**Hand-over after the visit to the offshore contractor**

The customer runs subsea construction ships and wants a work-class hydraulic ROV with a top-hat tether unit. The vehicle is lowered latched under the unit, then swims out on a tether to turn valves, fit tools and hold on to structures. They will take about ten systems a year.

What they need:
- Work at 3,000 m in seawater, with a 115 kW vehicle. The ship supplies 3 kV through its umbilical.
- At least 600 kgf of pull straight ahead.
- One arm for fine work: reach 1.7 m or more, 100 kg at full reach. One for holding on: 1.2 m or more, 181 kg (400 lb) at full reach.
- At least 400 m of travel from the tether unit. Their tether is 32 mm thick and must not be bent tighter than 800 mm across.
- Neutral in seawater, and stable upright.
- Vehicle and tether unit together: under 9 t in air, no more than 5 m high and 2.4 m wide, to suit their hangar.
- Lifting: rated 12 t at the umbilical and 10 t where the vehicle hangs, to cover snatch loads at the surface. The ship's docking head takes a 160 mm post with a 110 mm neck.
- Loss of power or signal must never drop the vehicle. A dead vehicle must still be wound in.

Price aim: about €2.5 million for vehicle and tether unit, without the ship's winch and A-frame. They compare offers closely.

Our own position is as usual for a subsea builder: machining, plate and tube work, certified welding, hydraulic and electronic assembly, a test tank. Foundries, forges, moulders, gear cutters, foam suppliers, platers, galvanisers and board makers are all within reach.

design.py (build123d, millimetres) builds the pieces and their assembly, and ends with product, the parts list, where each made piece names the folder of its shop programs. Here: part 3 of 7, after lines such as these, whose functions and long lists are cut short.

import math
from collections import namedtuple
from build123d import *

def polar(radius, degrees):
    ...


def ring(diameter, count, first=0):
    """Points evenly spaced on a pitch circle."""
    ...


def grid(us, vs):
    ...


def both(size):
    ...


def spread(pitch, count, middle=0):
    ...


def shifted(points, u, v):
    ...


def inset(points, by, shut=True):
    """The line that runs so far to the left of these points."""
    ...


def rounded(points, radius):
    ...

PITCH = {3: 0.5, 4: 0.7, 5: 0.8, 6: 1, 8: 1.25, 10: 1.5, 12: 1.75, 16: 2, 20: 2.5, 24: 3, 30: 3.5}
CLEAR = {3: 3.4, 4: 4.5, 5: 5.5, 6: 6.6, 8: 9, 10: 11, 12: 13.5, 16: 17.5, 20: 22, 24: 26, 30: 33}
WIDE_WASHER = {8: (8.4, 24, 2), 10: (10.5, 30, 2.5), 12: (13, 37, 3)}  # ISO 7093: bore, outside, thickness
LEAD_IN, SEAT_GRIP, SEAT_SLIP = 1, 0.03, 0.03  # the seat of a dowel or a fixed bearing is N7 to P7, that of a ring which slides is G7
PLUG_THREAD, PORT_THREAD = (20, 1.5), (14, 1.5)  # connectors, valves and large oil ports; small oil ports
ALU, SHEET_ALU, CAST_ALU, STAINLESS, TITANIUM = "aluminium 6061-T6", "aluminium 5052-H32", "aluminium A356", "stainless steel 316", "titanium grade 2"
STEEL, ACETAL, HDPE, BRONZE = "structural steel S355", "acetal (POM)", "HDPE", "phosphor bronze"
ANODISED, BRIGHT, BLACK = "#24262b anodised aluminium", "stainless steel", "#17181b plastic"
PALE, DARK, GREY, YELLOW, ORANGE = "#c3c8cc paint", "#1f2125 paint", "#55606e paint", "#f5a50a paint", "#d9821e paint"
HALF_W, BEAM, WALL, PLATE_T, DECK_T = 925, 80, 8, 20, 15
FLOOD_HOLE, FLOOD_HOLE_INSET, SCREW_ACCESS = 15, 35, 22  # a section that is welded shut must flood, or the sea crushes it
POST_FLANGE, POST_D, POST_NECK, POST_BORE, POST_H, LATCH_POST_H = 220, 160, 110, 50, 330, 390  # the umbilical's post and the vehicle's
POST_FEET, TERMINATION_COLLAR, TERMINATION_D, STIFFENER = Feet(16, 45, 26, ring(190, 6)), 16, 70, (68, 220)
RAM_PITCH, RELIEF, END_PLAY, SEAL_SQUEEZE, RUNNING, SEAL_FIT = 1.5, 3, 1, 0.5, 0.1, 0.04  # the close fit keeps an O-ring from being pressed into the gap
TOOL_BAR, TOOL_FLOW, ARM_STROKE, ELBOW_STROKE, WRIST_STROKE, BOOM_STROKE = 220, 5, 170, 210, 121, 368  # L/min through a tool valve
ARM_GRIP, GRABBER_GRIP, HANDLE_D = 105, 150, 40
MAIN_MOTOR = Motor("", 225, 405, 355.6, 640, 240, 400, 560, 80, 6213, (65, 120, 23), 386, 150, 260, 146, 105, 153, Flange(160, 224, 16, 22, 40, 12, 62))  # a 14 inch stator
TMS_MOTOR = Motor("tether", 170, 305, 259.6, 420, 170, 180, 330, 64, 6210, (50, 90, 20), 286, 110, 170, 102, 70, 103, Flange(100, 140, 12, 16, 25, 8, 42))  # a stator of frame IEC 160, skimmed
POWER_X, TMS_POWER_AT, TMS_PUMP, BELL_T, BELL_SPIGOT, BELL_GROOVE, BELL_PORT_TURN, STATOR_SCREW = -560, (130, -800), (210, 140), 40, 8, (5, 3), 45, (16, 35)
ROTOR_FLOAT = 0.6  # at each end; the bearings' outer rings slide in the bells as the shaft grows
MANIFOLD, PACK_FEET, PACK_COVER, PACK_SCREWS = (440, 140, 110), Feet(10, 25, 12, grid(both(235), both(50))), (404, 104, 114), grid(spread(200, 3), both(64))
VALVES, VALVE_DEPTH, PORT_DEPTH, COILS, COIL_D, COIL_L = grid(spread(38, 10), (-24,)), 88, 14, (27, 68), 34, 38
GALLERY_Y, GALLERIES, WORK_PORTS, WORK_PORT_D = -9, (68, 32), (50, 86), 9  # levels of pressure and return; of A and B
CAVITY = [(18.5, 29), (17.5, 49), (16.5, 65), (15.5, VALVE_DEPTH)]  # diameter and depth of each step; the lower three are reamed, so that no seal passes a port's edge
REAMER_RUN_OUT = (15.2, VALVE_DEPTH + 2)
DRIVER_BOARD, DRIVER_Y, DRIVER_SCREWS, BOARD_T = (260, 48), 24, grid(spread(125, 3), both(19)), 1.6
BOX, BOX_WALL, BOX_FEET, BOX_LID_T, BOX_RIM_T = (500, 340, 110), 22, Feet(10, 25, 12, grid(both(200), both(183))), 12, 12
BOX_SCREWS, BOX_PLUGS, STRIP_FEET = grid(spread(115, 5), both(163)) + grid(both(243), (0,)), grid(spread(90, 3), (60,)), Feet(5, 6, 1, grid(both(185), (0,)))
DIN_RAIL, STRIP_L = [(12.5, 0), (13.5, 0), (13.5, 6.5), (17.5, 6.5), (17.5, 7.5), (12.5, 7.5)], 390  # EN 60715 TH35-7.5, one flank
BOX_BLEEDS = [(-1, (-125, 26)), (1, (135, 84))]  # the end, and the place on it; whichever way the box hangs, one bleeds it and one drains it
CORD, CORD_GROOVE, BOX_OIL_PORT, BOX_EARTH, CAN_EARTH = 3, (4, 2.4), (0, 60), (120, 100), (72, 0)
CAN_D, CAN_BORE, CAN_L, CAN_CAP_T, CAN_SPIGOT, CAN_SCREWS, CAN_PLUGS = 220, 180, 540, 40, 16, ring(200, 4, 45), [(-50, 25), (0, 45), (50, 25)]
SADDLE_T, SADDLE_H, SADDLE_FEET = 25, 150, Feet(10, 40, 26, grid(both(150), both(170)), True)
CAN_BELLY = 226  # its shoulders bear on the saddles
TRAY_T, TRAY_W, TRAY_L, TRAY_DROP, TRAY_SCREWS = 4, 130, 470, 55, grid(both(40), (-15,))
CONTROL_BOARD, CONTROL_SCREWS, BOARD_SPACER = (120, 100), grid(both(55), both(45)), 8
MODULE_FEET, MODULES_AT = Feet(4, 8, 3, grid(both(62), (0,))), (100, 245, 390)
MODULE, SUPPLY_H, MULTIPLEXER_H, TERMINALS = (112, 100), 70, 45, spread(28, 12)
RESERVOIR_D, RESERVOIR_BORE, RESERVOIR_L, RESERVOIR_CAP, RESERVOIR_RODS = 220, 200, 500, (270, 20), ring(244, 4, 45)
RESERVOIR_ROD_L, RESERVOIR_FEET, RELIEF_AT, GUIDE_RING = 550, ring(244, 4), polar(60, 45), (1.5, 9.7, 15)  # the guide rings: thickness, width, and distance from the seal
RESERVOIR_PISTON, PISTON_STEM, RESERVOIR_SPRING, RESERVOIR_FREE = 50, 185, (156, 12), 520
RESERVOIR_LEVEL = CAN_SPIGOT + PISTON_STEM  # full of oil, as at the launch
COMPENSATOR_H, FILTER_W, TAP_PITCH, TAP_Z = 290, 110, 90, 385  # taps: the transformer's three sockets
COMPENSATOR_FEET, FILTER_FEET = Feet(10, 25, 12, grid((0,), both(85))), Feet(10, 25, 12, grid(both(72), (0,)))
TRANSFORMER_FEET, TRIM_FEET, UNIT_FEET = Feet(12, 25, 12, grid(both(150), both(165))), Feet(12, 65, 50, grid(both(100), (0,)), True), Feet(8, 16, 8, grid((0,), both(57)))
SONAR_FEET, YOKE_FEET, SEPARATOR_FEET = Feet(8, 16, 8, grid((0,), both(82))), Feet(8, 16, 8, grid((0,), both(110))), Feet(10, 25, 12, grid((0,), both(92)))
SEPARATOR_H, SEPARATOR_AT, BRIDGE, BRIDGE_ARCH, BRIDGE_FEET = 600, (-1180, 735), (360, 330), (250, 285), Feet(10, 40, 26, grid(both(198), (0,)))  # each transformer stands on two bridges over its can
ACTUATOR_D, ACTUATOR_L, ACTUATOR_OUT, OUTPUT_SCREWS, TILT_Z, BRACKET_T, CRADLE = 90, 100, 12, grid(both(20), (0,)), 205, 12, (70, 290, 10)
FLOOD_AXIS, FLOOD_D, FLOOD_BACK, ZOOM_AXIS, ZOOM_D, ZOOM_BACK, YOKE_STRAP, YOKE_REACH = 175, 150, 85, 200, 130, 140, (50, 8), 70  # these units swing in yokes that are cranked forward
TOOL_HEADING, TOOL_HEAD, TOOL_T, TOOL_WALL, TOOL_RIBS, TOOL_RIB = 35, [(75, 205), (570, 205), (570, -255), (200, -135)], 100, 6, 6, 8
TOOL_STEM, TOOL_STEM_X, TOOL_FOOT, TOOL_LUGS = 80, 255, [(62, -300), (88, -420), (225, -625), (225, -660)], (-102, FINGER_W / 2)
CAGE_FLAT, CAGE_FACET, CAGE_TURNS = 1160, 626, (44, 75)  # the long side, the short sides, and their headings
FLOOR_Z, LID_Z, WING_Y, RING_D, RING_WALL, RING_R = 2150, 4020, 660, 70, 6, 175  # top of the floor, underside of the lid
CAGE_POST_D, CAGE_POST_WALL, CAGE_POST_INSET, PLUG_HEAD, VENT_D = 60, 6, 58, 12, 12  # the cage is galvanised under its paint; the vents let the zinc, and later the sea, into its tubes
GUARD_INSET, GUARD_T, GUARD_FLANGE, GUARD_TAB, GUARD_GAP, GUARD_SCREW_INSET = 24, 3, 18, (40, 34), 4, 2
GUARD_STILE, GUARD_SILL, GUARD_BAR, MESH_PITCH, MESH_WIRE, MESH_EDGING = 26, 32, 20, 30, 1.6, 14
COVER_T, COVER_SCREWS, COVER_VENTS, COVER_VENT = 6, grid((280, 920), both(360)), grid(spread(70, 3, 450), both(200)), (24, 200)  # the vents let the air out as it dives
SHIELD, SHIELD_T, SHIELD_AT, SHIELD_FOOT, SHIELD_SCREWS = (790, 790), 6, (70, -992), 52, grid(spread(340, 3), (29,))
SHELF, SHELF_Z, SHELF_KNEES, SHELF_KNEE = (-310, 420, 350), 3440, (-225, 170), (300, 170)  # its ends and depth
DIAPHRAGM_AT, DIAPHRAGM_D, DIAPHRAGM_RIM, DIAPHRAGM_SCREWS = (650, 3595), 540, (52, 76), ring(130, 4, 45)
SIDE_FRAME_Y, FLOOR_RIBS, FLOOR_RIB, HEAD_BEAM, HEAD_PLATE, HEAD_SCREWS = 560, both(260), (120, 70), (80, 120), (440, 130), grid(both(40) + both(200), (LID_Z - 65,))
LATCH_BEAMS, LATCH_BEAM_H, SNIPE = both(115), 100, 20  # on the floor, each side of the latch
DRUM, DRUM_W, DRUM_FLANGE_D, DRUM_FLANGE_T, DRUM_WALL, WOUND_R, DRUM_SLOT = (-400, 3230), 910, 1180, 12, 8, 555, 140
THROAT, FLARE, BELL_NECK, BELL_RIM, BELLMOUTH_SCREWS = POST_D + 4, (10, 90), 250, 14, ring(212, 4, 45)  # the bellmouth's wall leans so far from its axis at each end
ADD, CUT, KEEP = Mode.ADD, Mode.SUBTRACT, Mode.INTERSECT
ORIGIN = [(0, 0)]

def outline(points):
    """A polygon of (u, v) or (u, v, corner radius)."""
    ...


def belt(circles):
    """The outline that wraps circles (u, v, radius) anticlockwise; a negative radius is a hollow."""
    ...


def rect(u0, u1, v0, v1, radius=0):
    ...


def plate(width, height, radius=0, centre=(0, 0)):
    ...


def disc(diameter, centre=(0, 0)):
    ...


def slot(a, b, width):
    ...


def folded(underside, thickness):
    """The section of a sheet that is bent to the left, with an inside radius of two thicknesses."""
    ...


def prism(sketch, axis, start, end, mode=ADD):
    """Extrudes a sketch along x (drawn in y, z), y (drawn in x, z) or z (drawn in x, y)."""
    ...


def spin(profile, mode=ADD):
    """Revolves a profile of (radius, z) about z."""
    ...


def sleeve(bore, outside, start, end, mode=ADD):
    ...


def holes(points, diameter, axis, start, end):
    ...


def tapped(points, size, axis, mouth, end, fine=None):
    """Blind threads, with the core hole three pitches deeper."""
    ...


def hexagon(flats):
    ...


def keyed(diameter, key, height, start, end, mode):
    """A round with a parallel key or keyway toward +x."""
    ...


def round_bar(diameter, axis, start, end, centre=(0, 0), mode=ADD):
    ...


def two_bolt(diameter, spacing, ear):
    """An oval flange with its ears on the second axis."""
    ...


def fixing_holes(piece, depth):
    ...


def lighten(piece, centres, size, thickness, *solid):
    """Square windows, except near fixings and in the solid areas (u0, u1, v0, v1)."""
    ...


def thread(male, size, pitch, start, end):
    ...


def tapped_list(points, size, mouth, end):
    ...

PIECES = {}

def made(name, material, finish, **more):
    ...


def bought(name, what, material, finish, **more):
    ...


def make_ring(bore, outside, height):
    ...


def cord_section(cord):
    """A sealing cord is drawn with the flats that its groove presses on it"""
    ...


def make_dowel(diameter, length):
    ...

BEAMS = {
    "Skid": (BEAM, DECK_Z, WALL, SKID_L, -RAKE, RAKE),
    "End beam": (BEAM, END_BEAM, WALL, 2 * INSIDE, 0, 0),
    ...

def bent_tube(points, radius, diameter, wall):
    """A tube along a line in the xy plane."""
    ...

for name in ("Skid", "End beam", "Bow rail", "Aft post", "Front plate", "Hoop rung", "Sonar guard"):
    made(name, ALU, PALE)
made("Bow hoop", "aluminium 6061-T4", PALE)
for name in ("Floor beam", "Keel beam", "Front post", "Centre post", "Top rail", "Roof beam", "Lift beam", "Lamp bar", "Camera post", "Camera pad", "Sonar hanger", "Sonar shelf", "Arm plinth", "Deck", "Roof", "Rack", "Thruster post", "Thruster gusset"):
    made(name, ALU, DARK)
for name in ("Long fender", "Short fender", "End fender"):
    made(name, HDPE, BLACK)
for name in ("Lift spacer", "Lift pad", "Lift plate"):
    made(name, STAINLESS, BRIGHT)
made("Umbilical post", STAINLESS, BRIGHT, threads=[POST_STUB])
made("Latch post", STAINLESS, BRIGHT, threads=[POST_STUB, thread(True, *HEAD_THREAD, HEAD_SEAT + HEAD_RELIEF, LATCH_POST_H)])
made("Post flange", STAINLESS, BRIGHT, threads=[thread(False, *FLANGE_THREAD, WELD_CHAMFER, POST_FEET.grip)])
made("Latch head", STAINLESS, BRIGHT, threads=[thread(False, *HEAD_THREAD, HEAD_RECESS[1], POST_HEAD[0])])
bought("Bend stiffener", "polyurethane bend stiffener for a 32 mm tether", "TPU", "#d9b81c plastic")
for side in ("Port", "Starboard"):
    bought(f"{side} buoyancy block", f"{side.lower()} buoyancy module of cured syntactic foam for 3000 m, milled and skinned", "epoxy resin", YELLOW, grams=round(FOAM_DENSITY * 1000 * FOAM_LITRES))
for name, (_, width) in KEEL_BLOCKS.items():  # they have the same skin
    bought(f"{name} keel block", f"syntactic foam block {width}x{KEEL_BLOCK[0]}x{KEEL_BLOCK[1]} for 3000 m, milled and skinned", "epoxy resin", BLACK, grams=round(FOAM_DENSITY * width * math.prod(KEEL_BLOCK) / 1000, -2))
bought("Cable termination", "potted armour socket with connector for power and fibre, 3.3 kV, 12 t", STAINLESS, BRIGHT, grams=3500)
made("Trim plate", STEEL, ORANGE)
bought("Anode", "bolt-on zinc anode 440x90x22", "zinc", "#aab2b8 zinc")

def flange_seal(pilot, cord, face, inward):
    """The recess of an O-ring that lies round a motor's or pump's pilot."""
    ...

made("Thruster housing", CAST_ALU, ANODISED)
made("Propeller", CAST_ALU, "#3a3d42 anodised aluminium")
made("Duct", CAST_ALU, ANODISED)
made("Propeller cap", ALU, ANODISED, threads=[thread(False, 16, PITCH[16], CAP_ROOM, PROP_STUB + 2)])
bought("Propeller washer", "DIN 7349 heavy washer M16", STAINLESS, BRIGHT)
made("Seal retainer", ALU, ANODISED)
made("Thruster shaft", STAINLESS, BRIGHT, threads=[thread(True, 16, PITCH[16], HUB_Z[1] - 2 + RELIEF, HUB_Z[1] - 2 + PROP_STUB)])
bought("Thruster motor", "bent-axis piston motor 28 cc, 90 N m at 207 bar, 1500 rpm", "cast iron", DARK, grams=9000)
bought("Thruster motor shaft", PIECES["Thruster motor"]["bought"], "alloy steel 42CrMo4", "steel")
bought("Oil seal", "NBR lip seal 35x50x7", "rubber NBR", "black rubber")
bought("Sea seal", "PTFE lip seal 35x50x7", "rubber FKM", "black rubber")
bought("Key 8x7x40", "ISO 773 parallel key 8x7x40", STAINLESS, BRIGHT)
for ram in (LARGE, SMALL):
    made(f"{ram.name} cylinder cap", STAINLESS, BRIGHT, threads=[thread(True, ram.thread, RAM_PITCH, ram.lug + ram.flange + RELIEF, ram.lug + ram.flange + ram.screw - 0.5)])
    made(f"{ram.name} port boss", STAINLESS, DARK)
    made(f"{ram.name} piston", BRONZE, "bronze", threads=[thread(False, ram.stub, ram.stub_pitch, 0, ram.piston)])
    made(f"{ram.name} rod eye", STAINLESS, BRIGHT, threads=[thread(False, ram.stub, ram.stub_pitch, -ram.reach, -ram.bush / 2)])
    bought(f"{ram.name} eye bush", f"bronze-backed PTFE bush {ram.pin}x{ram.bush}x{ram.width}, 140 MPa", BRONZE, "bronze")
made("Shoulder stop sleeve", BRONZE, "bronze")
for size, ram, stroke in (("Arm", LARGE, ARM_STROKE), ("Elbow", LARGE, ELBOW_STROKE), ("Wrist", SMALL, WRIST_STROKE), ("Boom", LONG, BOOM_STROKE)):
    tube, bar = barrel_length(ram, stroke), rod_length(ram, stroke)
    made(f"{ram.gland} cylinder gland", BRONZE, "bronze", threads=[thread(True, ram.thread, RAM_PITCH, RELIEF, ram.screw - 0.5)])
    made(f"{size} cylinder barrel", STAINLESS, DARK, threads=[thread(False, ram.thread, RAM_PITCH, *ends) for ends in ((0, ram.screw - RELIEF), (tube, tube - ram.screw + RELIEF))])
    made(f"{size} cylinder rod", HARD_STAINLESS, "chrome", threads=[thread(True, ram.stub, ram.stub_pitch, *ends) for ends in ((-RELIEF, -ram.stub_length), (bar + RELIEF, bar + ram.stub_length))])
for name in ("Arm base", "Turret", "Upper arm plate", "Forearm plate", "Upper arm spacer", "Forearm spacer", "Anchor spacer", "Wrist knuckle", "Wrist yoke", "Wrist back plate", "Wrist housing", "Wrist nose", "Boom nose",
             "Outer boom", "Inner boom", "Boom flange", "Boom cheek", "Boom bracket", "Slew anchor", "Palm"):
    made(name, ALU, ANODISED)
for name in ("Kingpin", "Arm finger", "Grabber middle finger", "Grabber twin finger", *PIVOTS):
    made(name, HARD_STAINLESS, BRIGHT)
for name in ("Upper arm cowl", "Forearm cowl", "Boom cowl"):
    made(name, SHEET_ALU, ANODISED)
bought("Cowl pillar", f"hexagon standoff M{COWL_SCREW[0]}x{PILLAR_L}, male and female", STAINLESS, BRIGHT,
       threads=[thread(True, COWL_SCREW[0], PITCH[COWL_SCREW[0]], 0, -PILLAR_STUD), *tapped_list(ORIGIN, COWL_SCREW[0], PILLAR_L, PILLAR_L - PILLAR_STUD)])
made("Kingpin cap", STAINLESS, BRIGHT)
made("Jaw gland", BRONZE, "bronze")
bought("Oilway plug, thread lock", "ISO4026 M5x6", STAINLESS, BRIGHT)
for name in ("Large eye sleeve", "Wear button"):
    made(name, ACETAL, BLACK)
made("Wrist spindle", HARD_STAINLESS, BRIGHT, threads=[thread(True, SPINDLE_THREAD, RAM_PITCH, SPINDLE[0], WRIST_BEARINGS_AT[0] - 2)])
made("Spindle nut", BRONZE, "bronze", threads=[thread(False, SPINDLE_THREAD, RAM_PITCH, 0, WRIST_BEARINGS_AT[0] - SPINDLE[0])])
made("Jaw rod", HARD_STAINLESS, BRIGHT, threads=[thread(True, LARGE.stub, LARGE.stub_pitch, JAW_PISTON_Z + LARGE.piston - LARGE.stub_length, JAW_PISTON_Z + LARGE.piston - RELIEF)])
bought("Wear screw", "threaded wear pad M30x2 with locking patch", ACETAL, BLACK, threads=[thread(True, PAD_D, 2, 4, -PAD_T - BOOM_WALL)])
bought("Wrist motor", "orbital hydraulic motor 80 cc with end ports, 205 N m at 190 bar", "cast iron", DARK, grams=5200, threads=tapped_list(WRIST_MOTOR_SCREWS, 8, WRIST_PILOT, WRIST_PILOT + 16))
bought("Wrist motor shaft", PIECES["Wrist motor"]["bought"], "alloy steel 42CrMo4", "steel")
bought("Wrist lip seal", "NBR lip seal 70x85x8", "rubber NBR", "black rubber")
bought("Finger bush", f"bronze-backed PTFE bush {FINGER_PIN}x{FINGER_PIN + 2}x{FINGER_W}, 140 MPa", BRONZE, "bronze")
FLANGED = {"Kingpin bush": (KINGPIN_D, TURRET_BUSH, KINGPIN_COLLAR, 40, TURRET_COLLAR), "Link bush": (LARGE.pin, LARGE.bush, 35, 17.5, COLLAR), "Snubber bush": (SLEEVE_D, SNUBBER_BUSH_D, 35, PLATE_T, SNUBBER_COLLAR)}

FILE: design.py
for name, sizes in FLANGED.items():
    bought(name, "flanged bronze-backed PTFE bush {}x{}x{:g}, 140 MPa".format(*sizes[:2], sizes[3] + sizes[4]), BRONZE, "bronze")
for size in WIDE_WASHER:
    bought(f"Wide washer M{size}", f"ISO 7093 large washer M{size}", STAINLESS, BRIGHT)


# ================================================================ Power units
def bell_screws(motor):
    return ring(motor.screw_circle, 8, 22.5)


def motor_shell(motor):
    with BuildPart() as shell:
        sleeve(motor.bore, motor.shell, *both(motor.length / 2))
        for end in both(motor.length / 2):
            tapped(bell_screws(motor), 8, "z", end, end - math.copysign(22, end))
        holes(ORIGIN, STATOR_SCREW[0], "y", 0, motor.shell)
    return shell.part

def end_bell(motor):
    """z = 0 on the shell's end. One bell has the power connector in its port, the other the compensator's hose; the upper plug bleeds it, the lower one drains it."""
    spigot, (width, depth), (_, outside, race), flange = motor.bore - 0.2, BELL_GROOVE, motor.bearing, motor.flange
    with BuildPart() as bell:
        prism(belt([(0, 0, motor.shell / 2), *[(x, 10 - motor.height, 10) for x in both(motor.feet + 20)]]), "z", 0, BELL_T)
        sleeve(spigot, spigot + 2 * width, 0, depth, CUT)
        round_bar(spigot, "z", -BELL_SPIGOT, 0)
        sleeve(motor.hollow, spigot - 30, -BELL_SPIGOT, 15, CUT)
        holes(ORIGIN, outside + SEAT_SLIP, "z", -BELL_SPIGOT, race - BELL_SPIGOT)
        holes(ORIGIN, outside - 12, "z", 0, BELL_T)
        holes(ORIGIN, flange.pilot, "z", BELL_T - 10, BELL_T)
        flange_seal(flange.pilot, 3, BELL_T, -1)
        holes(bell_screws(motor), CLEAR[8], "z", 0, BELL_T)
        holes([polar(motor.plug, BELL_PORT_TURN)], PLUG_THREAD[0], "z", 0, BELL_T)
        holes(grid((0,), both(motor.bleed)), PORT_THREAD[0], "z", 0, BELL_T)
        tapped([polar(motor.earth, BELL_PORT_TURN)], 5, "z", -BELL_SPIGOT, depth - 3 * PITCH[5])
        tapped(grid((0,), both(flange.bolts / 2)), flange.screw, "z", BELL_T, BELL_T - flange.screw - 10)
        tapped(grid(both(motor.feet), (BELL_T / 2,)), flange.screw, "y", -motor.height, flange.screw + 12 - motor.height)
    return bell.part


def journal_at(motor):
    return motor.length / 2 - BELL_SPIGOT - ROTOR_FLOAT


def shaft_end(motor):
    return motor.length / 2 + 24


def rotor_shaft(motor, driving):
    """driving: the ends that take a pump's shaft."""
    journal, shoulder, tip, flange = motor.bearing[0] / 2, journal_at(motor), shaft_end(motor), motor.flange
    end = [(motor.shaft / 2, shoulder - 31), (motor.shaft / 2 - 1, shoulder - 30), (journal + 5, shoulder - 30), (journal + 5, shoulder), (journal, shoulder), (journal, tip - LEAD_IN), (journal - LEAD_IN, tip), (0, tip)]
    with BuildPart() as shaft:
        spin([*[(r, -z) for r, z in end[::-1]], *end])
        for s in driving:
            keyed(flange.shaft, flange.key, 3.3, s * tip, s * (tip - flange.keyway), CUT)
            holes(ORIGIN, flange.shaft, "z", s * tip, s * (tip - flange.keyway - 7))
    return shaft.part


def stator(motor):
    """The shell is shrunk on the core; a screw keys it, for the aluminium lets go when it is hot."""
    back, gap, stack, coil = motor.bore / 2, motor.air_gap / 2, motor.core / 2, motor.winding / 2
    half = [(back + 0.05, stack), (back - 16, stack), (back - 16, coil - 10), (back - 26, coil), (gap + 15, coil), (gap + 5, coil - 10), (gap + 5, stack), (gap + 1, stack)]
    with BuildPart() as core:
        spin([*half, *[(r, -z) for r, z in half[::-1]]])
        holes(ORIGIN, STATOR_SCREW[0] + 0.2, "y", motor.shell / 2 - STATOR_SCREW[1] - 2, motor.shell)
    return core.part


def cage_rotor(motor):
    with BuildPart() as rotor:
        sleeve(motor.shaft - 0.06, motor.air_gap, *both(motor.core / 2))
        sleeve(motor.air_gap - 70, motor.air_gap - 6, *both(motor.core / 2 + 22))
    return rotor.part


def pump(flange, length, width):
    """A swash-plate pump with its control valve."""
    waist, neck = 0.45 * flange.pilot, 0.7 * flange.pilot
    with BuildPart() as case:
        prism(two_bolt(flange.pilot + 36, flange.bolts, flange.screw + 4), "z", 0, flange.thickness)
        round_bar(flange.pilot - RUNNING, "z", -9, 0)
        holes(grid((0,), both(flange.bolts / 2)), CLEAR[flange.screw], "z", 0, flange.thickness)
        spin([(0, 0), (waist, 0), (waist, neck), (width / 2, neck + 25), (width / 2, length - 70), (0, length - 70)])
        prism(plate(width, width, 25), "z", length - 70, length)
        prism(plate(70, 60, 8, (0, width / 2 + 15)), "z", neck + 30, length - 20)
        holes(ORIGIN, flange.shaft + RUNNING, "z", -9, 50)
        holes(ORIGIN, flange.shaft + 12, "z", 20, 30.1)
    return case.part


def pump_shaft(flange):
    with BuildPart() as shaft:
        round_bar(flange.shaft - 0.02, "z", -flange.keyway - 20, 50)
        round_bar(flange.shaft + 11, "z", 20, 30)
        prism(rect(0, flange.shaft / 2 + 3, *both(flange.key / 2 - 0.01)), "z", -flange.keyway - 14, -18)
    return shaft.part


def make_bell_cover():
    """Shuts the end that has no pump."""
    flange = TMS_MOTOR.flange
    pilot, rim = (flange.pilot - RUNNING) / 2, flange.bolts / 2 + flange.screw + 1
    with BuildPart() as cover:
        spin([(0, -9), (pilot - LEAD_IN, -9), (pilot, LEAD_IN - 9), (pilot, 0), (rim, 0), (rim, flange.thickness - LEAD_IN), (rim - LEAD_IN, flange.thickness), (0, flange.thickness)])
        holes(grid((0,), both(flange.bolts / 2)), CLEAR[flange.screw], "z", 0, flange.thickness)
    return cover.part


def make_motor_shell(): return motor_shell(MAIN_MOTOR)
def make_end_bell(): return end_bell(MAIN_MOTOR)
def make_rotor_shaft(): return rotor_shaft(MAIN_MOTOR, both(1))
def make_main_pump(): return pump(MAIN_MOTOR.flange, 300, 210)
def make_auxiliary_pump(): return pump(MAIN_MOTOR.flange, 260, 180)
def make_tether_motor_shell(): return motor_shell(TMS_MOTOR)
def make_tether_end_bell(): return end_bell(TMS_MOTOR)
def make_tether_rotor_shaft(): return rotor_shaft(TMS_MOTOR, (-1,))
def make_tether_pump(): return pump(TMS_MOTOR.flange, *TMS_PUMP)


# ================================================================ Valve packs and junction boxes
def cord_line(length, width):
    return plate(length + 7, width + 7, 15.5)


def cord_groove(length, width, level):
    wide, depth = CORD_GROOVE
    prism(plate(length + 7 + wide, width + 7 + wide, 15.5 + wide / 2) - plate(length + 7 - wide, width + 7 - wide, 15.5 - wide / 2), "z", level - depth, level, CUT)


def sealing_cord(length, width):
    path = cord_line(length, width).outer_wire()
    with BuildPart() as cord:
        sweep(Plane(path @ 0, z_dir=path % 0) * outline(cord_section(CORD)), path)
    return cord.part


BOX_ROOM = (BOX[0] - 2 * BOX_WALL, BOX[1] - 2 * BOX_WALL)


def make_pack_seal(): return sealing_cord(*PACK_COVER[:2])
def make_box_seal(): return sealing_cord(*BOX_ROOM)


def make_manifold():
    """The two galleries cut the side of all ten cavities. From its floor each cavity meets return, A, pressure and B, with a land between them."""
    length, width, height = MANIFOLD
    pads, galleries, ports = shifted(DRIVER_SCREWS, 0, DRIVER_Y), grid((GALLERY_Y,), GALLERIES), grid([x for x, _ in VALVES], WORK_PORTS)
    with BuildPart() as block:
        prism(plate(length + 60, width, 10), "z", 0, PACK_FEET.grip)
        prism(plate(length, width), "z", 0, height)
        prism([rect(a + 5, b - 5, DRIVER_Y - DRIVER_BOARD[1] / 2, DRIVER_Y + DRIVER_BOARD[1] / 2, 7) for a, b in ((pads[0][0], 0), (0, pads[-1][0]))], "z", height - 5, height, CUT)
        cord_groove(*PACK_COVER[:2], height)
        holes(VALVES, PLUG_THREAD[0], "z", height - PORT_DEPTH, height)
        for diameter, depth in (*CAVITY, REAMER_RUN_OUT):
            holes(VALVES, diameter, "z", height - depth, height)
        holes(galleries, PLUG_THREAD[0] - PLUG_THREAD[1], "x", *both(length / 2))
        for end in both(length / 2):
            holes(galleries, PLUG_THREAD[0], "x", end, end - math.copysign(PORT_DEPTH, end))
        tapped(ports, PORT_THREAD[0], "y", -width / 2, PORT_DEPTH - width / 2, PORT_THREAD[1])
        holes(ports, WORK_PORT_D, "y", -width / 2, VALVES[0][1])
        holes(PACK_FEET.points, CLEAR[10], "z", 0, PACK_FEET.grip)
        tapped(PACK_SCREWS, 6, "z", height, height - 15)
        tapped(pads, 3, "z", height, height - 8)
    return block.part


PACK_FLANGE_T, PACK_PLUG, PACK_OIL_PORT, PACK_BLEEDS = 12, (165, 26), (-165, 26), grid(both(190), (0,))


def make_pack_cover():
    length, width, height = PACK_COVER
    with BuildPart() as cover:
        prism(plate(*MANIFOLD[:2], 8), "z", 0, PACK_FLANGE_T)
        prism(plate(length + 12, width + 12, 18), "z", 0, height)
        prism(plate(length, width, 12), "z", 0, height - 12, CUT)
        holes(PACK_SCREWS, CLEAR[6], "z", 0, PACK_FLANGE_T)
        holes([PACK_PLUG], PLUG_THREAD[0], "z", 0, height)
        holes([PACK_OIL_PORT, *PACK_BLEEDS], PORT_THREAD[0], "z", 0, height)
    return cover.part


def cartridge_valve(coils):
    """Its nose has a sealed land for each step of the cavity."""
    tops = [12] + [depth - 2 for _, depth in CAVITY]
    nose = [((diameter - RUNNING) / 2, -z) for (diameter, _), top, bottom in zip(CAVITY, tops, tops[1:]) for z in (top, bottom)]
    stack = [(r, z + side) for z in coils for r, side in ((10, -COIL_L / 2), (COIL_D / 2, -COIL_L / 2), (COIL_D / 2, COIL_L / 2), (10, COIL_L / 2))]
    with BuildPart() as valve:
        spin([(0, -tops[-1]), *nose[::-1], (10, -12), *stack, (10, stack[-1][1] + 8), (0, stack[-1][1] + 8)])
        prism(hexagon(27), "z", 0, 8)
    return valve.part


def make_tool_valve(): return cartridge_valve(COILS)
def make_motor_valve(): return cartridge_valve(COILS)
def make_latch_valve(): return cartridge_valve(COILS[:1])


def make_relief_valve():
    with BuildPart() as valve:
        spin([(0, -12), (PORT_THREAD[0] / 2, -12), (PORT_THREAD[0] / 2, 0), (8, 10), (8, 32), (0, 32)])
        prism(hexagon(19), "z", 0, 10)
    return valve.part


def port_plug(size, collar, key):
    """DIN 908, with its sealing ring."""
    with BuildPart() as plug:
        spin([(0, -12), (size / 2, -12), (size / 2, 0), (collar / 2, 0), (collar / 2, 4), (0, 4)])
        prism(hexagon(key), "z", -3, 4, CUT)
    return plug.part


def make_small_port_plug(): return port_plug(PORT_THREAD[0], 19, 6)
def make_large_port_plug(): return port_plug(PLUG_THREAD[0], 25, 10)


def make_bulkhead_connector():
    with BuildPart() as plug:
        spin([(0, -12), (10, -12), (10, 12), (16, 12), (16, 42), (11, 42), (9, 62), (0, 62)])
        prism(hexagon(27), "z", 0, 10)
    return plug.part


def bare_board(size, screws):
    with BuildPart() as board:
        prism(plate(*size, 2), "z", 0, BOARD_T)
        holes(screws, 3.2, "z", 0, BOARD_T)
    return board.part


def make_valve_driver_board(): return bare_board(DRIVER_BOARD, DRIVER_SCREWS)
def make_controller_board(): return bare_board(CONTROL_BOARD, CONTROL_SCREWS)


def make_junction_box():
    length, width, height = BOX
    with BuildPart() as box:
        prism(plate(length, width + 50, 20), "z", 0, BOX_FEET.grip)
        prism(plate(length, width, 20), "z", 0, height)
        prism(plate(*BOX_ROOM, 12), "z", BOX_FEET.grip, height, CUT)
        cord_groove(*BOX_ROOM, height)
        holes(BOX_FEET.points, CLEAR[10], "z", 0, BOX_FEET.grip)
        holes(BOX_PLUGS, PLUG_THREAD[0], "x", 0, length)
        holes([BOX_OIL_PORT], PORT_THREAD[0], "x", -length, 0)
        for end, point in BOX_BLEEDS:
            holes([point], PORT_THREAD[0], "x", 0, end * length)
        tapped(BOX_SCREWS, 6, "z", height, height - 16)
        tapped([*STRIP_FEET.points, BOX_EARTH], 5, "z", BOX_FEET.grip, BOX_FEET.grip - 7)
    return box.part


def make_box_lid():
    with BuildPart() as lid:
        prism(plate(*BOX[:2], 20), "z", 0, BOX_LID_T)
        holes(BOX_SCREWS, CLEAR[6], "z", 0, BOX_LID_T)
    return lid.part


def make_box_rim():
    with BuildPart() as rim:
        prism(plate(BOX[0] + 8, BOX[1] + 8, 24) - plate(*BOX_ROOM, 12), "z", 0, BOX_RIM_T)
        holes(BOX_SCREWS, CLEAR[6], "z", 0, BOX_RIM_T)
    return rim.part


def rail_section(start, end, mode=ADD):
    flank = [*DIN_RAIL[1:], (DIN_RAIL[0][0], STRIP_FEET.grip)]
    prism(outline([*flank, *[(-y, z) for y, z in flank[::-1]]]), "x", start, end, mode)


def make_mounting_rail():
    with BuildPart() as rail:
        rail_section(*both(STRIP_L / 2))
        holes(STRIP_FEET.points, CLEAR[5], "z", 0, STRIP_FEET.grip)
    return rail.part


def make_terminal_strip():
    """Twelve blocks, whose feet clip round the rail's lips."""
    with BuildPart() as strip:
        prism(plate(333, 44), "z", 4, 14)
        prism([plate(25, 60, 0, (x, 0)) for x in TERMINALS], "z", 14, 50)
        prism(rect(-15, 15, 0, 7.5), "x", *both(STRIP_L), CUT)
        rail_section(*both(STRIP_L), CUT)
    return strip.part


# ================================================================ Pressure cans and reservoirs
def pressure_tube(bore, outside, length):
    spin([(bore / 2 + 1, 0), (outside / 2, 0), (outside / 2, length), (bore / 2 + 1, length), (bore / 2, length - 3), (bore / 2, 3)])


def make_can_tube():
    with BuildPart() as tube:
        pressure_tube(CAN_BORE, CAN_D, CAN_L)
        sleeve(CAN_D, CAN_BELLY, *[CAN_L / 2 + end for end in both(SADDLE_FEET.points[-1][1] - SADDLE_T / 2)])
        for end, inward in ((0, 18), (CAN_L, -18)):
            tapped(CAN_SCREWS, 8, "z", end, end + inward)
    return tube.part


def spigot_cap(outside, thickness, bore, sealed=True):
    """z = 0 on the tube's end; the spigot with its O-ring groove points to +z."""
    land = (bore - RUNNING) / 2
    spin([(0, -thickness), (outside / 2 - 3, -thickness), (outside / 2, 3 - thickness), (outside / 2, 0), (land, 0), (land, CAN_SPIGOT - LEAD_IN), (land - LEAD_IN, CAN_SPIGOT), (0, CAN_SPIGOT)])
    if sealed:
        sleeve(bore - 6.4, bore, *[CAP_SEAL_Z + side for side in both(2.7)], CUT)


CAP_SEAL_Z = 9


def can_cap():
    spigot_cap(CAN_D, CAN_CAP_T, CAN_BORE)
    holes(CAN_SCREWS, CLEAR[8], "z", -CAN_CAP_T, 0)


def make_can_blank_cap():
    with BuildPart() as cap:
        can_cap()
    return cap.part


def make_can_connector_cap():
    with BuildPart() as cap:
        can_cap()
        tapped(TRAY_SCREWS, 6, "z", CAN_SPIGOT, CAN_SPIGOT - 14)
        tapped([CAN_EARTH], 5, "z", CAN_SPIGOT, CAN_SPIGOT - 8)
        holes(CAN_PLUGS, PLUG_THREAD[0], "z", -CAN_CAP_T, CAN_SPIGOT)
    return cap.part


TRAY_LINE = [(0, TRAY_DROP), (0, 0), (TRAY_L, 0)]


def make_can_tray():
    """x runs along the can from the cap's inner face."""
    with BuildPart() as tray:
        prism(folded(TRAY_LINE, TRAY_T), "y", *both(TRAY_W / 2))
        holes([(x, TRAY_DROP + y) for x, y in TRAY_SCREWS], CLEAR[6], "x", 0, TRAY_T)
        fixing_holes("Can tray", TRAY_T + 1)
    return tray.part


def make_board_spacer(): return make_ring(3.2, 6, BOARD_SPACER)


def module(height):
    with BuildPart() as case:
        prism(plate(134, 40, 4), "z", 0, MODULE_FEET.grip)
        prism(plate(*MODULE, 4), "z", 0, height)
        holes(MODULE_FEET.points, CLEAR[4], "z", 0, MODULE_FEET.grip)
    return case.part


def make_power_supply(): return module(SUPPLY_H)
def make_fibre_multiplexer(): return module(MULTIPLEXER_H)


SADDLE_EAR = CAN_D / 2 + 38


def make_can_saddle():
    """A slit collar; the can lies along z."""
    foot, half, rim = SADDLE_FEET.grip - SADDLE_H, SADDLE_FEET.points[-1][0] + 18, CAN_D / 2 + 18
    with BuildPart() as saddle:
        for face in (disc(2 * rim), rect(10 - rim, rim - 10, -SADDLE_H, -50), rect(-half, half, -SADDLE_H, foot, 4), rect(-24, 24, 100, SADDLE_EAR + 14, 4)):
            prism(face, "z", *both(SADDLE_T / 2))
        prism(disc(CAN_D) + rect(-2, 2, 0, 200), "z", *both(SADDLE_T), CUT)
        holes(grid(both(half - 18), (0,)), CLEAR[10], "y", -SADDLE_H, foot)
        holes([(SADDLE_EAR, 0)], CLEAR[8], "x", 0, 24)
        holes([(SADDLE_EAR, 0)], 8, "x", -24, 0)
    return saddle.part


def make_reservoir_tube():
    with BuildPart() as tube:
        pressure_tube(RESERVOIR_BORE, RESERVOIR_D, RESERVOIR_L)
    return tube.part


def make_reservoir_cap():
    """Has the oil port and the relief valve."""
    outside, thickness = RESERVOIR_CAP
    with BuildPart() as cap:
        spigot_cap(outside, thickness, RESERVOIR_BORE)
        holes(ORIGIN, PLUG_THREAD[0], "z", -thickness, CAN_SPIGOT)
        holes([RELIEF_AT], PORT_THREAD[0], "z", -thickness, CAN_SPIGOT)
        holes(RESERVOIR_RODS, CLEAR[10], "z", -thickness, 0)
    return cap.part


def make_reservoir_base():
    """The tie rods are locked in it, so the spring stays shut in when the reservoir is unscrewed from its seat. The middle hole lets the sea in."""
    outside, thickness = RESERVOIR_CAP
    with BuildPart() as base:
        spigot_cap(outside, thickness, RESERVOIR_BORE, False)
        holes(ORIGIN, CLEAR[20], "z", -thickness, CAN_SPIGOT)
        holes(RESERVOIR_RODS + RESERVOIR_FEET, 10, "z", -thickness, 0)
    return base.part


GUIDES_AT = [(RESERVOIR_PISTON - GUIDE_RING[1]) / 2 + side for side in both(GUIDE_RING[2])]


def make_reservoir_piston():
    """The stem guides the spring, and is the stop before it closes."""
    (thickness, width, _), land, stem = GUIDE_RING, (RESERVOIR_BORE - 0.8) / 2, RESERVOIR_SPRING[0] / 2 - RESERVOIR_SPRING[1] - 6
    with BuildPart() as piston:
        spin([(stem - 12, -PISTON_STEM), (stem, -PISTON_STEM), (stem, 0), (land - 2, 0), (land, 2), (land, RESERVOIR_PISTON - 2), (land - 2, RESERVOIR_PISTON), (0, RESERVOIR_PISTON), (0, 0), (stem - 12, 0)])
        sleeve(RESERVOIR_BORE - 6.4, RESERVOIR_BORE, *[RESERVOIR_PISTON / 2 + side for side in both(2.7)], CUT)
        for z in GUIDES_AT:
            sleeve(RESERVOIR_BORE - 2 * thickness - RUNNING, RESERVOIR_BORE, z - 0.15, z + width + 0.15, CUT)
    return piston.part


def make_guide_ring():
    """Split, so that it springs into its groove and can swell."""
    thickness, width, _ = GUIDE_RING
    with BuildPart() as guide:
        sleeve(RESERVOIR_BORE - 2 * thickness - RUNNING, RESERVOIR_BORE - RUNNING, 0, width)
        prism(rect(0, RESERVOIR_BORE, -4, 4), "z", 0, width, CUT)
    return guide.part


def make_reservoir_spring():
    outside, wire = RESERVOIR_SPRING
    return make_ring(outside - 2 * wire, outside, RESERVOIR_LEVEL - CAN_SPIGOT)


# ================================================================ Bought units, on their feet at z = 0
def foot(feet, face):
    prism(face, "z", 0, feet.grip)
    holes(feet.points, CLEAR[feet.size], "z", 0, feet.grip)


def make_compensator():
    with BuildPart() as unit:
        spin([(0, 0), (66, 0), (66, 150), (74, 150), (74, 178), (62, 178), (62, 276), (48, COMPENSATOR_H), (8, COMPENSATOR_H), (8, 320), (0, 320)])
        foot(COMPENSATOR_FEET, two_bolt(140, 170, 15))
    return unit.part


def make_filter():
    with BuildPart() as unit:
        prism(plate(FILTER_W, FILTER_W, 15), "z", 0, 85)
        spin([(0, 0), (48, 0), (48, 314), (32, 330), (14, 330), (14, 348), (0, 348)])
        foot(FILTER_FEET, plate(174, 60, 10))
    return unit.part


def make_transformer():
    with BuildPart() as unit:
        prism(plate(380, 290, 25), "z", 0, 330)
        prism(plate(400, 310, 30), "z", 310, 340)
        prism([disc(44, (0, y)) for y in spread(TAP_PITCH, 3)], "z", 340, TAP_Z)
        foot(TRANSFORMER_FEET, plate(340, 364, 15))
    return unit.part


def make_transformer_bridge():
    (width, height), (span, rise), toe = BRIDGE, BRIDGE_ARCH, BRIDGE_FEET.points[-1][0] + 15
    leg = [(span / 2, rise, 100), (span / 2, 0, 3), (toe, 0, 3), (toe, BRIDGE_FEET.grip, 3), (width / 2, BRIDGE_FEET.grip, 5), (width / 2, height, 8)]
    with BuildPart() as bridge:
        prism(outline([*leg, *[(-x, y, radius) for x, y, radius in leg[::-1]]]), "z", *both(PLATE_T / 2))
        holes(BRIDGE_FEET.points, CLEAR[BRIDGE_FEET.size], "y", 0, BRIDGE_FEET.grip)
        tapped(grid(both(TRANSFORMER_FEET.points[-1][0]), (0,)), TRANSFORMER_FEET.size, "y", height, height - 22)
    return bridge.part


def make_trim_weight():
    with BuildPart() as block:
        foot(TRIM_FEET, plate(300, 150, 12))
    return block.part


def upright_unit(profile, feet=UNIT_FEET):
    with BuildPart() as unit:
        spin([(0, 0), *profile, (0, profile[-1][1])])
        foot(feet, plate(50, 2 * feet.points[-1][1] + 2.5 * feet.size, 10))
    return unit.part


def make_sonar(): return upright_unit([(58, 0), (58, 110), (70, 118), (70, 255), (60, 285), (40, 300)], SONAR_FEET)
def make_water_separator(): return upright_unit([(75, 0), (75, SEPARATOR_H - 70), (83, SEPARATOR_H - 70), (83, SEPARATOR_H - 10), (73, SEPARATOR_H), (14, SEPARATOR_H), (14, SEPARATOR_H + 25)], SEPARATOR_FEET)
def make_beacon(): return upright_unit([(32, 0), (32, 110), (38, 110), (38, 135), (28, 155), (22, 160)])
def make_gyro(): return upright_unit([(45, 0), (45, 40), (48, 40), (48, 215), (43, 220)])
def make_altimeter(): return upright_unit([(25, 0), (25, 80), (32, 85), (32, 103), (30, 105)])


UNIT_AXIS = 56


def lying_unit(profile):
    """Looks along +x."""
    with BuildPart() as unit:
        revolve(Pos(0, 0, UNIT_AXIS) * (Plane.XZ * outline([(profile[0][0], 0), *profile, (profile[-1][0], 0)])), Axis((0, 0, UNIT_AXIS), (1, 0, 0)))
        prism(plate(40, 30), "z", 0, UNIT_AXIS)
        foot(UNIT_FEET, plate(50, 134, 10))
    return unit.part


def make_lamp(): return lying_unit([(-60, 12), (-40, 14), (-40, 30), (5, 34), (20, 46), (52, 46), (52, 38), (47, 38)])
def make_camera(): return lying_unit([(-100, 12), (-80, 14), (-80, 38), (70, 38), (70, 44), (100, 44), (100, 32), (92, 32)])


def yoked_unit(level, diameter, profile):
    """Looks along +x; two trunnion screws clamp it in its yoke."""
    (width, thick), half = YOKE_STRAP, diameter / 2 + 6
    with BuildPart() as unit:
        revolve(Pos(YOKE_REACH, 0, level) * (Plane.XZ * outline([(profile[0][0], 0), *profile, (profile[-1][0], 0)])), Axis((0, 0, level), (1, 0, 0)))
        round_bar(24, "y", *both(half + 2 * thick), (YOKE_REACH, level))
        for s in both(1):
            prism(belt([(-width / 2, 0, 0), (width / 2, 0, 0), (width, level - width, -width / 2), (YOKE_REACH, level, width / 2), (width / 2, level - width / 2, width)]), "y", s * half, s * (half + thick))
        foot(YOKE_FEET, plate(width, 2 * YOKE_FEET.points[-1][1] + 20, 8))
    return unit.part


def make_flood_lamp():
    radius = FLOOD_D / 2
    fins = [point for x in spread(20, 3, -40) for point in ((x - 4, radius - 25), (x - 4, radius - 8), (x + 4, radius - 8), (x + 4, radius - 25))]
    return yoked_unit(FLOOD_AXIS, FLOOD_D, [(-FLOOD_BACK, radius - 25), *fins[:-1], (45, radius - 8), (45, radius), (75, radius), (75, radius - 12), (68, radius - 12)])


def make_zoom_camera():
    radius = ZOOM_D / 2
    return yoked_unit(ZOOM_AXIS, ZOOM_D, [(-ZOOM_BACK, radius), (20 - ZOOM_BACK, radius), (20 - ZOOM_BACK, radius - 5), (110, radius - 5), (110, radius + 5), (170, radius + 5), (170, radius - 3), (140, radius - 3)])


# ================================================================ Camera heads
def make_rotary_actuator():
    with BuildPart() as case:
        spin([(0, 0), (ACTUATOR_D / 2, 0), (ACTUATOR_D / 2, ACTUATOR_L - 3), (ACTUATOR_D / 2 - 3, ACTUATOR_L), (15.05, ACTUATOR_L), (15.05, 50), (0, 50)])
        foot(UNIT_FEET, plate(50, 134, 10))
    return case.part


OUTPUT_FACE = ACTUATOR_L + ACTUATOR_OUT


def make_actuator_output():
    with BuildPart() as output:
        spin([(0, 50), (15, 50), (15, ACTUATOR_L + 0.5), (32, ACTUATOR_L + 0.5), (32, OUTPUT_FACE), (0, OUTPUT_FACE)])
        holes(OUTPUT_SCREWS, 8, "z", ACTUATOR_L + 0.5, OUTPUT_FACE)
    return output.part


def make_pan_bracket():
    """Stands on the pan output; the tilt actuator sits on its upright."""
    back, top = -OUTPUT_FACE / 2, TILT_Z - OUTPUT_FACE
    with BuildPart() as bracket:
        prism(outline([(back - BRACKET_T, 0), (32, 0), (32, BRACKET_T), (back, BRACKET_T, 11), (back, top + 28), (back - BRACKET_T, top + 28)]), "x", *both(68))
        holes(OUTPUT_SCREWS, CLEAR[8], "z", 0, BRACKET_T)
        holes([(u, top) for _, u in UNIT_FEET.points], 8, "y", back - BRACKET_T, back)
    return bracket.part


def make_camera_cradle():
    with BuildPart() as cradle:
        prism(plate(*CRADLE[:2], 15), "z", 0, CRADLE[2])
        holes(OUTPUT_SCREWS, CLEAR[8], "z", 0, CRADLE[2])
        fixing_holes("Camera cradle", CRADLE[2] + 1)
    return cradle.part


# ================================================================ The yellow tool
def make_tool_head():
    with BuildPart() as head:
        prism(outline(rounded(TOOL_HEAD, 18)), "y", *both(TOOL_T / 2))
        prism(outline(rounded(inset(TOOL_HEAD[::-1], TOOL_WALL), 12)), "y", *both(TOOL_T / 2 - TOOL_WALL), CUT)
        holes([(TOOL_STEM_X, 0)], TOOL_STEM, "z", -200, -60)
        prism([rect(0, 210, z, z + 12) for z in TOOL_LUGS], "y", *both(30), CUT)
    return head.part


def make_tool_stem():
    """With the two lugs for its handle."""
    with BuildPart() as stem:
        round_bar(TOOL_STEM, "z", TOOL_FOOT[0][1], TOOL_LUGS[1] + 12, (TOOL_STEM_X, 0))
        for z in TOOL_LUGS:
            prism(slot((0, 0), (TOOL_STEM_X, 0), 60), "z", z, z + 12)
        holes(ORIGIN, HANDLE_D, "z", TOOL_LUGS[0], TOOL_LUGS[1] + 12)
    return stem.part


def make_tool_handle(): return make_dowel(HANDLE_D + 0.04, TOOL_LUGS[1] + 12 - TOOL_LUGS[0])


def make_tool_foot():
    top = TOOL_FOOT[0][1]
    with BuildPart() as cone:
        spin([(0, top), *TOOL_FOOT, *[(r - TOOL_WALL, min(z, top - TOOL_WALL)) for r, z in TOOL_FOOT[::-1]], (0, top - TOOL_WALL)])
        rib = Pos(0, TOOL_WALL / 2, 0) * (Plane.XZ * outline([*shifted(TOOL_FOOT, -TOOL_WALL / 2, 0), *shifted([TOOL_FOOT[3], TOOL_FOOT[2], TOOL_FOOT[0]], TOOL_RIB, 0)]))
        extrude(Sketch([Rot(0, 0, 360 * (k + 0.5) / TOOL_RIBS) * rib for k in range(TOOL_RIBS)]), TOOL_WALL)
    return cone.part


for name in ("Motor shell", "End bell", "Tether motor shell", "Tether end bell", "Bell cover", "Manifold", "Pack cover", "Junction box", "Box lid", "Reservoir tube", "Reservoir base", "Reservoir cap", "Reservoir piston", "Pan bracket", "Camera cradle", "Transformer bridge"):
    made(name, ALU, ANODISED)
for name in ("Can tube", "Can blank cap", "Can connector cap"):
    made(name, TITANIUM, "titanium")
made("Can saddle", ACETAL, BLACK)
for name in ("Valve driver board", "Controller board"):
    made(name, "FR4", "green plastic")
for name, finish in (("Tool head", YELLOW), ("Tool stem", DARK), ("Tool foot", "#e8920c paint")):
    bought(name, "subsea tool with a conical foot", ALU, finish, prop=True)
bought("Tool handle", "handle bar 40 for the tool", STAINLESS, BRIGHT, prop=True)
for name in ("Rotor shaft", "Tether rotor shaft"):
    made(name, "steel C45", "steel")
made("Box rim", ALU, "#8d9399 anodised aluminium")
made("Can tray", SHEET_ALU, "aluminium")
made("Reservoir spring", "stainless spring steel 301", BRIGHT)
bought("Stator", "frameless 4-pole induction motor 115 kW, 3 kV, 28 A, 1470 rpm, for oil immersion", "electrical steel M400-50A", "copper", grams=225000)

bought("Rotor", PIECES["Stator"]["bought"], "electrical steel M400-50A", "steel", grams=130000)
bought("Tether stator", "frameless 4-pole induction motor 17 kW, 3 kV, 4 A, 1470 rpm, for oil immersion", "electrical steel M400-50A", "copper", grams=54000)
bought("Tether rotor", PIECES["Tether stator"]["bought"], "electrical steel M400-50A", "steel", grams=28000)
for name, what, grams in (("Tether pump", "32 cc, 45 L/min at 180 bar", 18000), ("Main pump", "140 cc, 206 L/min at 207 bar", 70000), ("Auxiliary pump", "85 cc, 120 L/min at 220 bar", 47000)):
    bought(name, f"pressure-compensated axial-piston pump with relief valve, {what}", "cast iron", DARK, grams=grams)
    bought(f"{name} shaft", PIECES[name]["bought"], "alloy steel 42CrMo4", "steel")
for name, what in (("Motor valve", "45 L/min"), ("Tool valve", f"{TOOL_FLOW} L/min, with load-holding checks")):
    bought(name, f"proportional 4/3 cartridge valve, two coils of 24 V 0.8 A with opposed steering diodes, {what}", "steel C45", "blackened steel", grams=550, threads=[thread(True, *PLUG_THREAD, 0, -12)])
bought("Latch valve", f"3/2 cartridge valve for a four-way cavity, 24 V 0.8 A, {TOOL_FLOW} L/min; its spring opens A to return", "steel C45", "blackened steel", grams=380, threads=[thread(True, *PLUG_THREAD, 0, -12)])
bought("Relief valve", "relief and bleed valve M14x1.5, 1.5 bar", STAINLESS, BRIGHT, grams=60, threads=[thread(True, *PORT_THREAD, 0, -12)])
for name, size in (("Small port plug", PORT_THREAD), ("Large port plug", PLUG_THREAD)):
    bought(name, f"DIN 908 sealed plug M{size[0]}x{size[1]}", STAINLESS, BRIGHT, threads=[thread(True, *size, 0, -12)])
bought("Bulkhead connector", "keyed subsea bulkhead connector M20x1.5 with plug", STAINLESS, "black rubber", grams=220, threads=[thread(True, *PLUG_THREAD, 0, -12)])
bought("Guide ring", f"split PTFE guide ring {GUIDE_RING[0]}x{GUIDE_RING[1]} for a {RESERVOIR_BORE} bore", "PTFE", "dark grey plastic", flexible=True)
bought("Pack seal", "NBR O-ring 322x3", "rubber NBR", "black rubber")
bought("Box seal", "NBR O-ring 476x3", "rubber NBR", "black rubber")
bought("Mounting rail", f"DIN rail 35x7.5, {STRIP_L} long", "galvanised steel DX51D", "zinc steel")
bought("Terminal strip", "12 clip-on terminal blocks, 3.6 kV 35 A", "PA6", "grey plastic", grams=780)
bought("Board spacer", "spacer 3.2x6x8", "PA6", "white plastic")
bought("Power supply", "power supply 220 V AC to 24 V DC, 600 W, fused", ALU, "aluminium", grams=1400)
bought("Fibre multiplexer", "gigabit fibre multiplexer with 4 video and 4 serial ports, 24 V 12 W", ALU, "aluminium", grams=500)
bought("Compensator", "spring-loaded oil compensator 2.7 L, 0.35 to 0.7 bar", ACETAL, "#b9a3a0 plastic", grams=6500)
bought("Filter", "hydraulic filter 10 micron, 240 L/min", STAINLESS, DARK, grams=11000)
bought("Transformer", "oil-filled instrument transformer 3 kV to 220 V, 10 A, with fuses on both sides", "electrical steel M400-50A", DARK, grams=65000)
bought("Trim weight", "lead trim block 25 kg", "lead", "#4a4d52 paint", grams=25000)
bought("Sonar", "scanning sonar 24 V 10 W", ALU, "#5e1c2b plastic", grams=6500)
bought("Flood lamp", "dimmable subsea LED flood lamp 220 V 150 W, with yoke", ALU, "#4b4f57 anodised aluminium", grams=3800)
bought("Zoom camera", "subsea HD zoom camera 24 V 12 W, with hood and yoke", TITANIUM, ANODISED, grams=6500)
bought("Water separator", "bypass oil filter with water-absorbing element and 2 L/min flow control, 250 bar inlet", ALU, DARK, grams=17000)
bought("Beacon", "acoustic positioning beacon 24 V 5 W", ALU, ANODISED, grams=2500)
bought("Gyro", "fibre-optic gyro compass with depth sensor, 24 V 12 W", TITANIUM, "titanium", grams=4500)
bought("Altimeter", "acoustic altimeter 24 V 3 W", TITANIUM, ANODISED, grams=900)
bought("Lamp", "dimmable subsea LED lamp 220 V 150 W", ALU, "#9aa0a6 anodised aluminium", grams=1100)
bought("Camera", "subsea zoom camera 24 V 8 W", TITANIUM, ANODISED, grams=2400)
bought("Rotary actuator", "oil-filled worm rotary actuator with potentiometer, 24 V 30 W, 40 N m", ALU, ANODISED, grams=2200)
bought("Actuator output", PIECES["Rotary actuator"]["bought"], STAINLESS, BRIGHT, threads=tapped_list(OUTPUT_SCREWS, 8, OUTPUT_FACE, ACTUATOR_L + 0.5))


# ================================================================ Tether unit: cage
def cage_corners(depth=0):
    """The ten corners, anticlockwise from the bow; depth moves each side inward."""
    (a, b), (c, d) = (polar(CAGE_FACET, heading) for heading in CAGE_TURNS)
    quarter = [(CAGE_FLAT / 2 + a + c, 0), (CAGE_FLAT / 2 + a, d), (CAGE_FLAT / 2, b + d)]
    half = quarter + [(-x, y) for x, y in quarter[:0:-1]]
    return inset(half + [(-x, -y) for x, y in half], depth)


def cage_plate(y0, y1):
    prism(outline(rounded(cage_corners(-14), RING_R - 90)), "z", 0, PLATE_T)
    prism(rect(-1500, 1500, y0, y1), "z", 0, PLATE_T, KEEP)


def make_cage_floor():
    with BuildPart() as floor:
        cage_plate(*both(WING_Y))
        holes(ORIGIN, THROAT + 4, "z", 0, PLATE_T)
        fixing_holes("Cage floor", PLATE_T + 1)
        welded = [(-720, 440, y - 40, y + 40) for y in both(SIDE_FRAME_Y + 10)] + [(-330, 330, -WING_Y, WING_Y), (100, 720, 40, 120), (800, 1110, -480, 480)]
        lighten("Cage floor", grid((-900, -660, -430, 450, 680, 900), spread(210, 5)), 170, PLATE_T, *welded)
    return floor.part


def wing(name, side):
    with BuildPart() as sheet:
        cage_plate(side * WING_Y, side * 1500)
        fixing_holes(name, PLATE_T + 1)
        lighten(name, grid(spread(210, 6), (side * (WING_Y + 130),)), 170, PLATE_T)
    return sheet.part


def make_port_floor_wing(): return wing("Port floor wing", 1)
def make_starboard_floor_wing(): return wing("Starboard floor wing", -1)
def make_lid_wing(): return wing("Lid wing", 1)


def make_cage_lid():
    with BuildPart() as lid:
        cage_plate(*both(WING_Y))
        holes(ORIGIN, TERMINATION_D + 2, "z", 0, PLATE_T)
        fixing_holes("Cage lid", PLATE_T + 1)
        prism([rect(s * a, s * b, c, d, 40) for s in both(1) for a, b, c, d in ((330, 860, 60, 560), (330, 860, -560, -60))], "z", 0, PLATE_T, CUT)
    return lid.part


def ring_path():
    """Half of a bumper ring, round the bow."""
    corners = cage_corners()
    return [(0, corners[-2][1]), *corners[-2:], *corners[:3], (0, corners[2][1])]


def make_lower_ring():
    with BuildPart() as half:
        bent_tube(ring_path(), RING_R, RING_D, RING_WALL)
        holes(grid((RING_D,), both(ring_path()[-1][1])), VENT_D, "z", *both(RING_D))
    return half.part


make_upper_ring = make_lower_ring
CAGE_H = LID_Z - FLOOR_Z
BEAMS["Floor rib"] = (*FLOOR_RIB, WALL, 2 * WING_Y + 400, 0, 0)
BEAMS["Head beam"] = (*HEAD_BEAM, WALL, 2 * (SIDE_FRAME_Y - PLATE_T), 0, 0)


def make_cage_post():
    length = CAGE_H - PLUG_HEAD
    with BuildPart() as tube:
        sleeve(CAGE_POST_D - 2 * CAGE_POST_WALL, CAGE_POST_D, 0, length)
        holes(grid((0,), (FLOOD_HOLE_INSET, length - 2 * FLOOD_HOLE_INSET)), VENT_D, "x", 0, CAGE_POST_D)
    return tube.part


def make_post_plug():
    stem = CAGE_POST_D / 2 - CAGE_POST_WALL - 0.3
    with BuildPart() as plug:
        spin([(0, -45), (stem - 2, -45), (stem, -43), (stem, 0), (CAGE_POST_D / 2, 0), (CAGE_POST_D / 2, PLUG_HEAD), (0, PLUG_HEAD)])
        tapped(ORIGIN, 16, "z", PLUG_HEAD, PLUG_HEAD - 34)
    return plug.part


def make_head_plate():
    with BuildPart() as end:
        prism(plate(*HEAD_PLATE, 0, (0, -HEAD_PLATE[1] / 2)), "z", 0, PLATE_T)
        holes(shifted(HEAD_SCREWS, 0, -LID_Z), 16, "z", 0, PLATE_T)
    return end.part


def make_latch_beam():
    """Carries the hanging vehicle from the floor under the dogs into the side frames. Its snipes clear their welds, and let the zinc drain."""
    half = [(SIDE_FRAME_Y - SNIPE, 0), (SIDE_FRAME_Y, SNIPE), (SIDE_FRAME_Y, LATCH_BEAM_H)]
    with BuildPart() as bar:
        prism(outline(half + [(-y, z) for y, z in half[::-1]]), "z", 0, PLATE_T)
    return bar.part


def side_frame(name, *shoulder):
    (x, z), half = DRUM, DRUM_SLOT / 2
    with BuildPart() as side:
        prism(outline([(-700, FLOOR_Z), (420, FLOOR_Z), *shoulder, (240, 3800, 80), (240, LID_Z - 2), (-240, LID_Z - 2), (-240, z + 90, 40), (x + half, z + 90, 20), (x + half, z - half, half), (x - half, z - half, half),
                       (x - half, z + 90, 20), (-610, z + 90, 60), (-700, 2900, 80)]), "z", 0, PLATE_T)
        prism([rect(-600, -150, 2480, 2980, 80), rect(-50, 320, 2480, 2830, 80), rect(-150, 150, 3700, 3850, 60)], "z", 0, PLATE_T, CUT)
        fixing_holes(name, PLATE_T + 1)
    return side.part


def make_port_side_frame(): return side_frame("Port side frame", (420, 3560, 80))


def make_starboard_side_frame():
    """Its ear carries the motor's compensator."""
    x, z = DIAPHRAGM_AT
    return side_frame("Starboard side frame", (420, z - 100, 40), (x + 90, z - 80, 60), (x + 90, z + 80, 60))


def make_shelf():
    aft, fore, depth = SHELF
    with BuildPart() as shelf:
        prism(outline([(aft, 0, 3), (aft, -depth, 20), (fore, -depth, 20), (fore, 0, 3)]), "z", -DECK_T, 0)
        fixing_holes("Shelf", DECK_T + 1)
    return shelf.part


def make_shelf_knee():
    depth, drop = SHELF_KNEE
    with BuildPart() as knee:
        prism(outline([(0, 0), (-depth, 0), (-depth, -20, 5), (-20, -drop, 5), (0, -drop)]), "z", *both(DECK_T / 2))
    return knee.part


def guard_width(side):
    corners = cage_corners(GUARD_INSET)
    return round(math.dist(corners[side], corners[side + 1]) - 2 * GUARD_GAP)


def guard_screws(side):
    return spread(guard_width(side) / 2 - 90, 3) if side == 2 else both(130)


def guard_tabs(side):
    return [(y - GUARD_TAB[0] / 2, y + GUARD_TAB[0] / 2) for y in guard_screws(side)]


GUARD_LINE = [(-CAGE_H / 2, GUARD_T + GUARD_TAB[1]), (-CAGE_H / 2, 0), (CAGE_H / 2, 0), (CAGE_H / 2, GUARD_T + GUARD_TAB[1])]
GUARD_SCREW_Z = GUARD_T + GUARD_INSET - GUARD_SCREW_INSET


def guard_frame(side):
    """Its section across: a flange down each edge."""
    half, top = guard_width(side) / 2, GUARD_T + GUARD_FLANGE
    return [(-half, top), (-half, 0), (half, 0), (half, top)]


def guard(side):
    """The frame of a panel. Lies on its back with x upward in the cage; its flanges and tabs point out of the cage."""
    half = guard_width(side) / 2 - GUARD_STILE
    with BuildPart() as panel:
        prism(folded(guard_frame(side), GUARD_T), "x", *both(CAGE_H / 2 - 3 * GUARD_T))
        for tab in guard_tabs(side):
            prism(folded(GUARD_LINE, GUARD_T), "y", *tab)
        prism([rect(s * GUARD_BAR / 2, s * (CAGE_H / 2 - GUARD_SILL), -half, half, 6) for s in both(1)], "z", 0, GUARD_T, CUT)
        holes(grid(guard_screws(side), (GUARD_SCREW_Z,)), CLEAR[8], "x", *both(CAGE_H))
    return panel.part


def wire_mesh(side):
    """Its edging is tacked to the frame."""
    length, width, thickness = CAGE_H - 2 * GUARD_SILL, guard_width(side) - 2 * GUARD_STILE, 2 * MESH_WIRE + RUNNING
    with BuildPart() as net:
        prism(plate(length + 2 * MESH_EDGING, width + 2 * MESH_EDGING) - plate(length, width), "z", 0, thickness)
        prism([plate(length, MESH_WIRE, 0, (0, y)) for y in spread(MESH_PITCH, width // MESH_PITCH)], "z", 0, MESH_WIRE)
        prism([plate(MESH_WIRE, width, 0, (x, 0)) for x in spread(MESH_PITCH, length // MESH_PITCH)], "z", thickness - MESH_WIRE, thickness)
    return net.part


def make_narrow_guard(): return guard(1)
def make_wide_guard(): return guard(2)
def make_narrow_mesh(): return wire_mesh(1)
def make_wide_mesh(): return wire_mesh(2)


SHIELD_LINE = [(0, SHIELD_FOOT), (0, 0), (SHIELD[1], 0)]


def make_power_unit_shield():
    """x runs up from the floor; its foot points into the cage."""
    half, height = SHIELD[0] / 2, SHIELD[1]
    with BuildPart() as shield:
        prism(folded(SHIELD_LINE, SHIELD_T), "y", -half, half)
        prism(outline([(0, -half), (height, -half, 25), (height, half, 25), (0, half)]), "z", 0, SHIELD_FOOT, KEEP)
        holes(SHIELD_SCREWS, CLEAR[10], "x", 0, SHIELD_T)
    return shield.part


def make_lid_cover():
    """The forward half."""
    width, length = COVER_VENT
    with BuildPart() as half:
        prism(outline(cage_corners(RING_D / 2 + 5)) & rect(2, 1500, -1500, 1500), "z", 0, COVER_T)
        holes(ORIGIN, POST_FLANGE + 60, "z", 0, COVER_T)
        holes(cage_corners(CAGE_POST_INSET), 60, "z", 0, COVER_T)
        prism([slot((x, y - length / 2), (x, y + length / 2), width) for x, y in COVER_VENTS], "z", 0, COVER_T, CUT)
        holes(COVER_SCREWS, CLEAR[10], "z", 0, COVER_T)
    return half.part
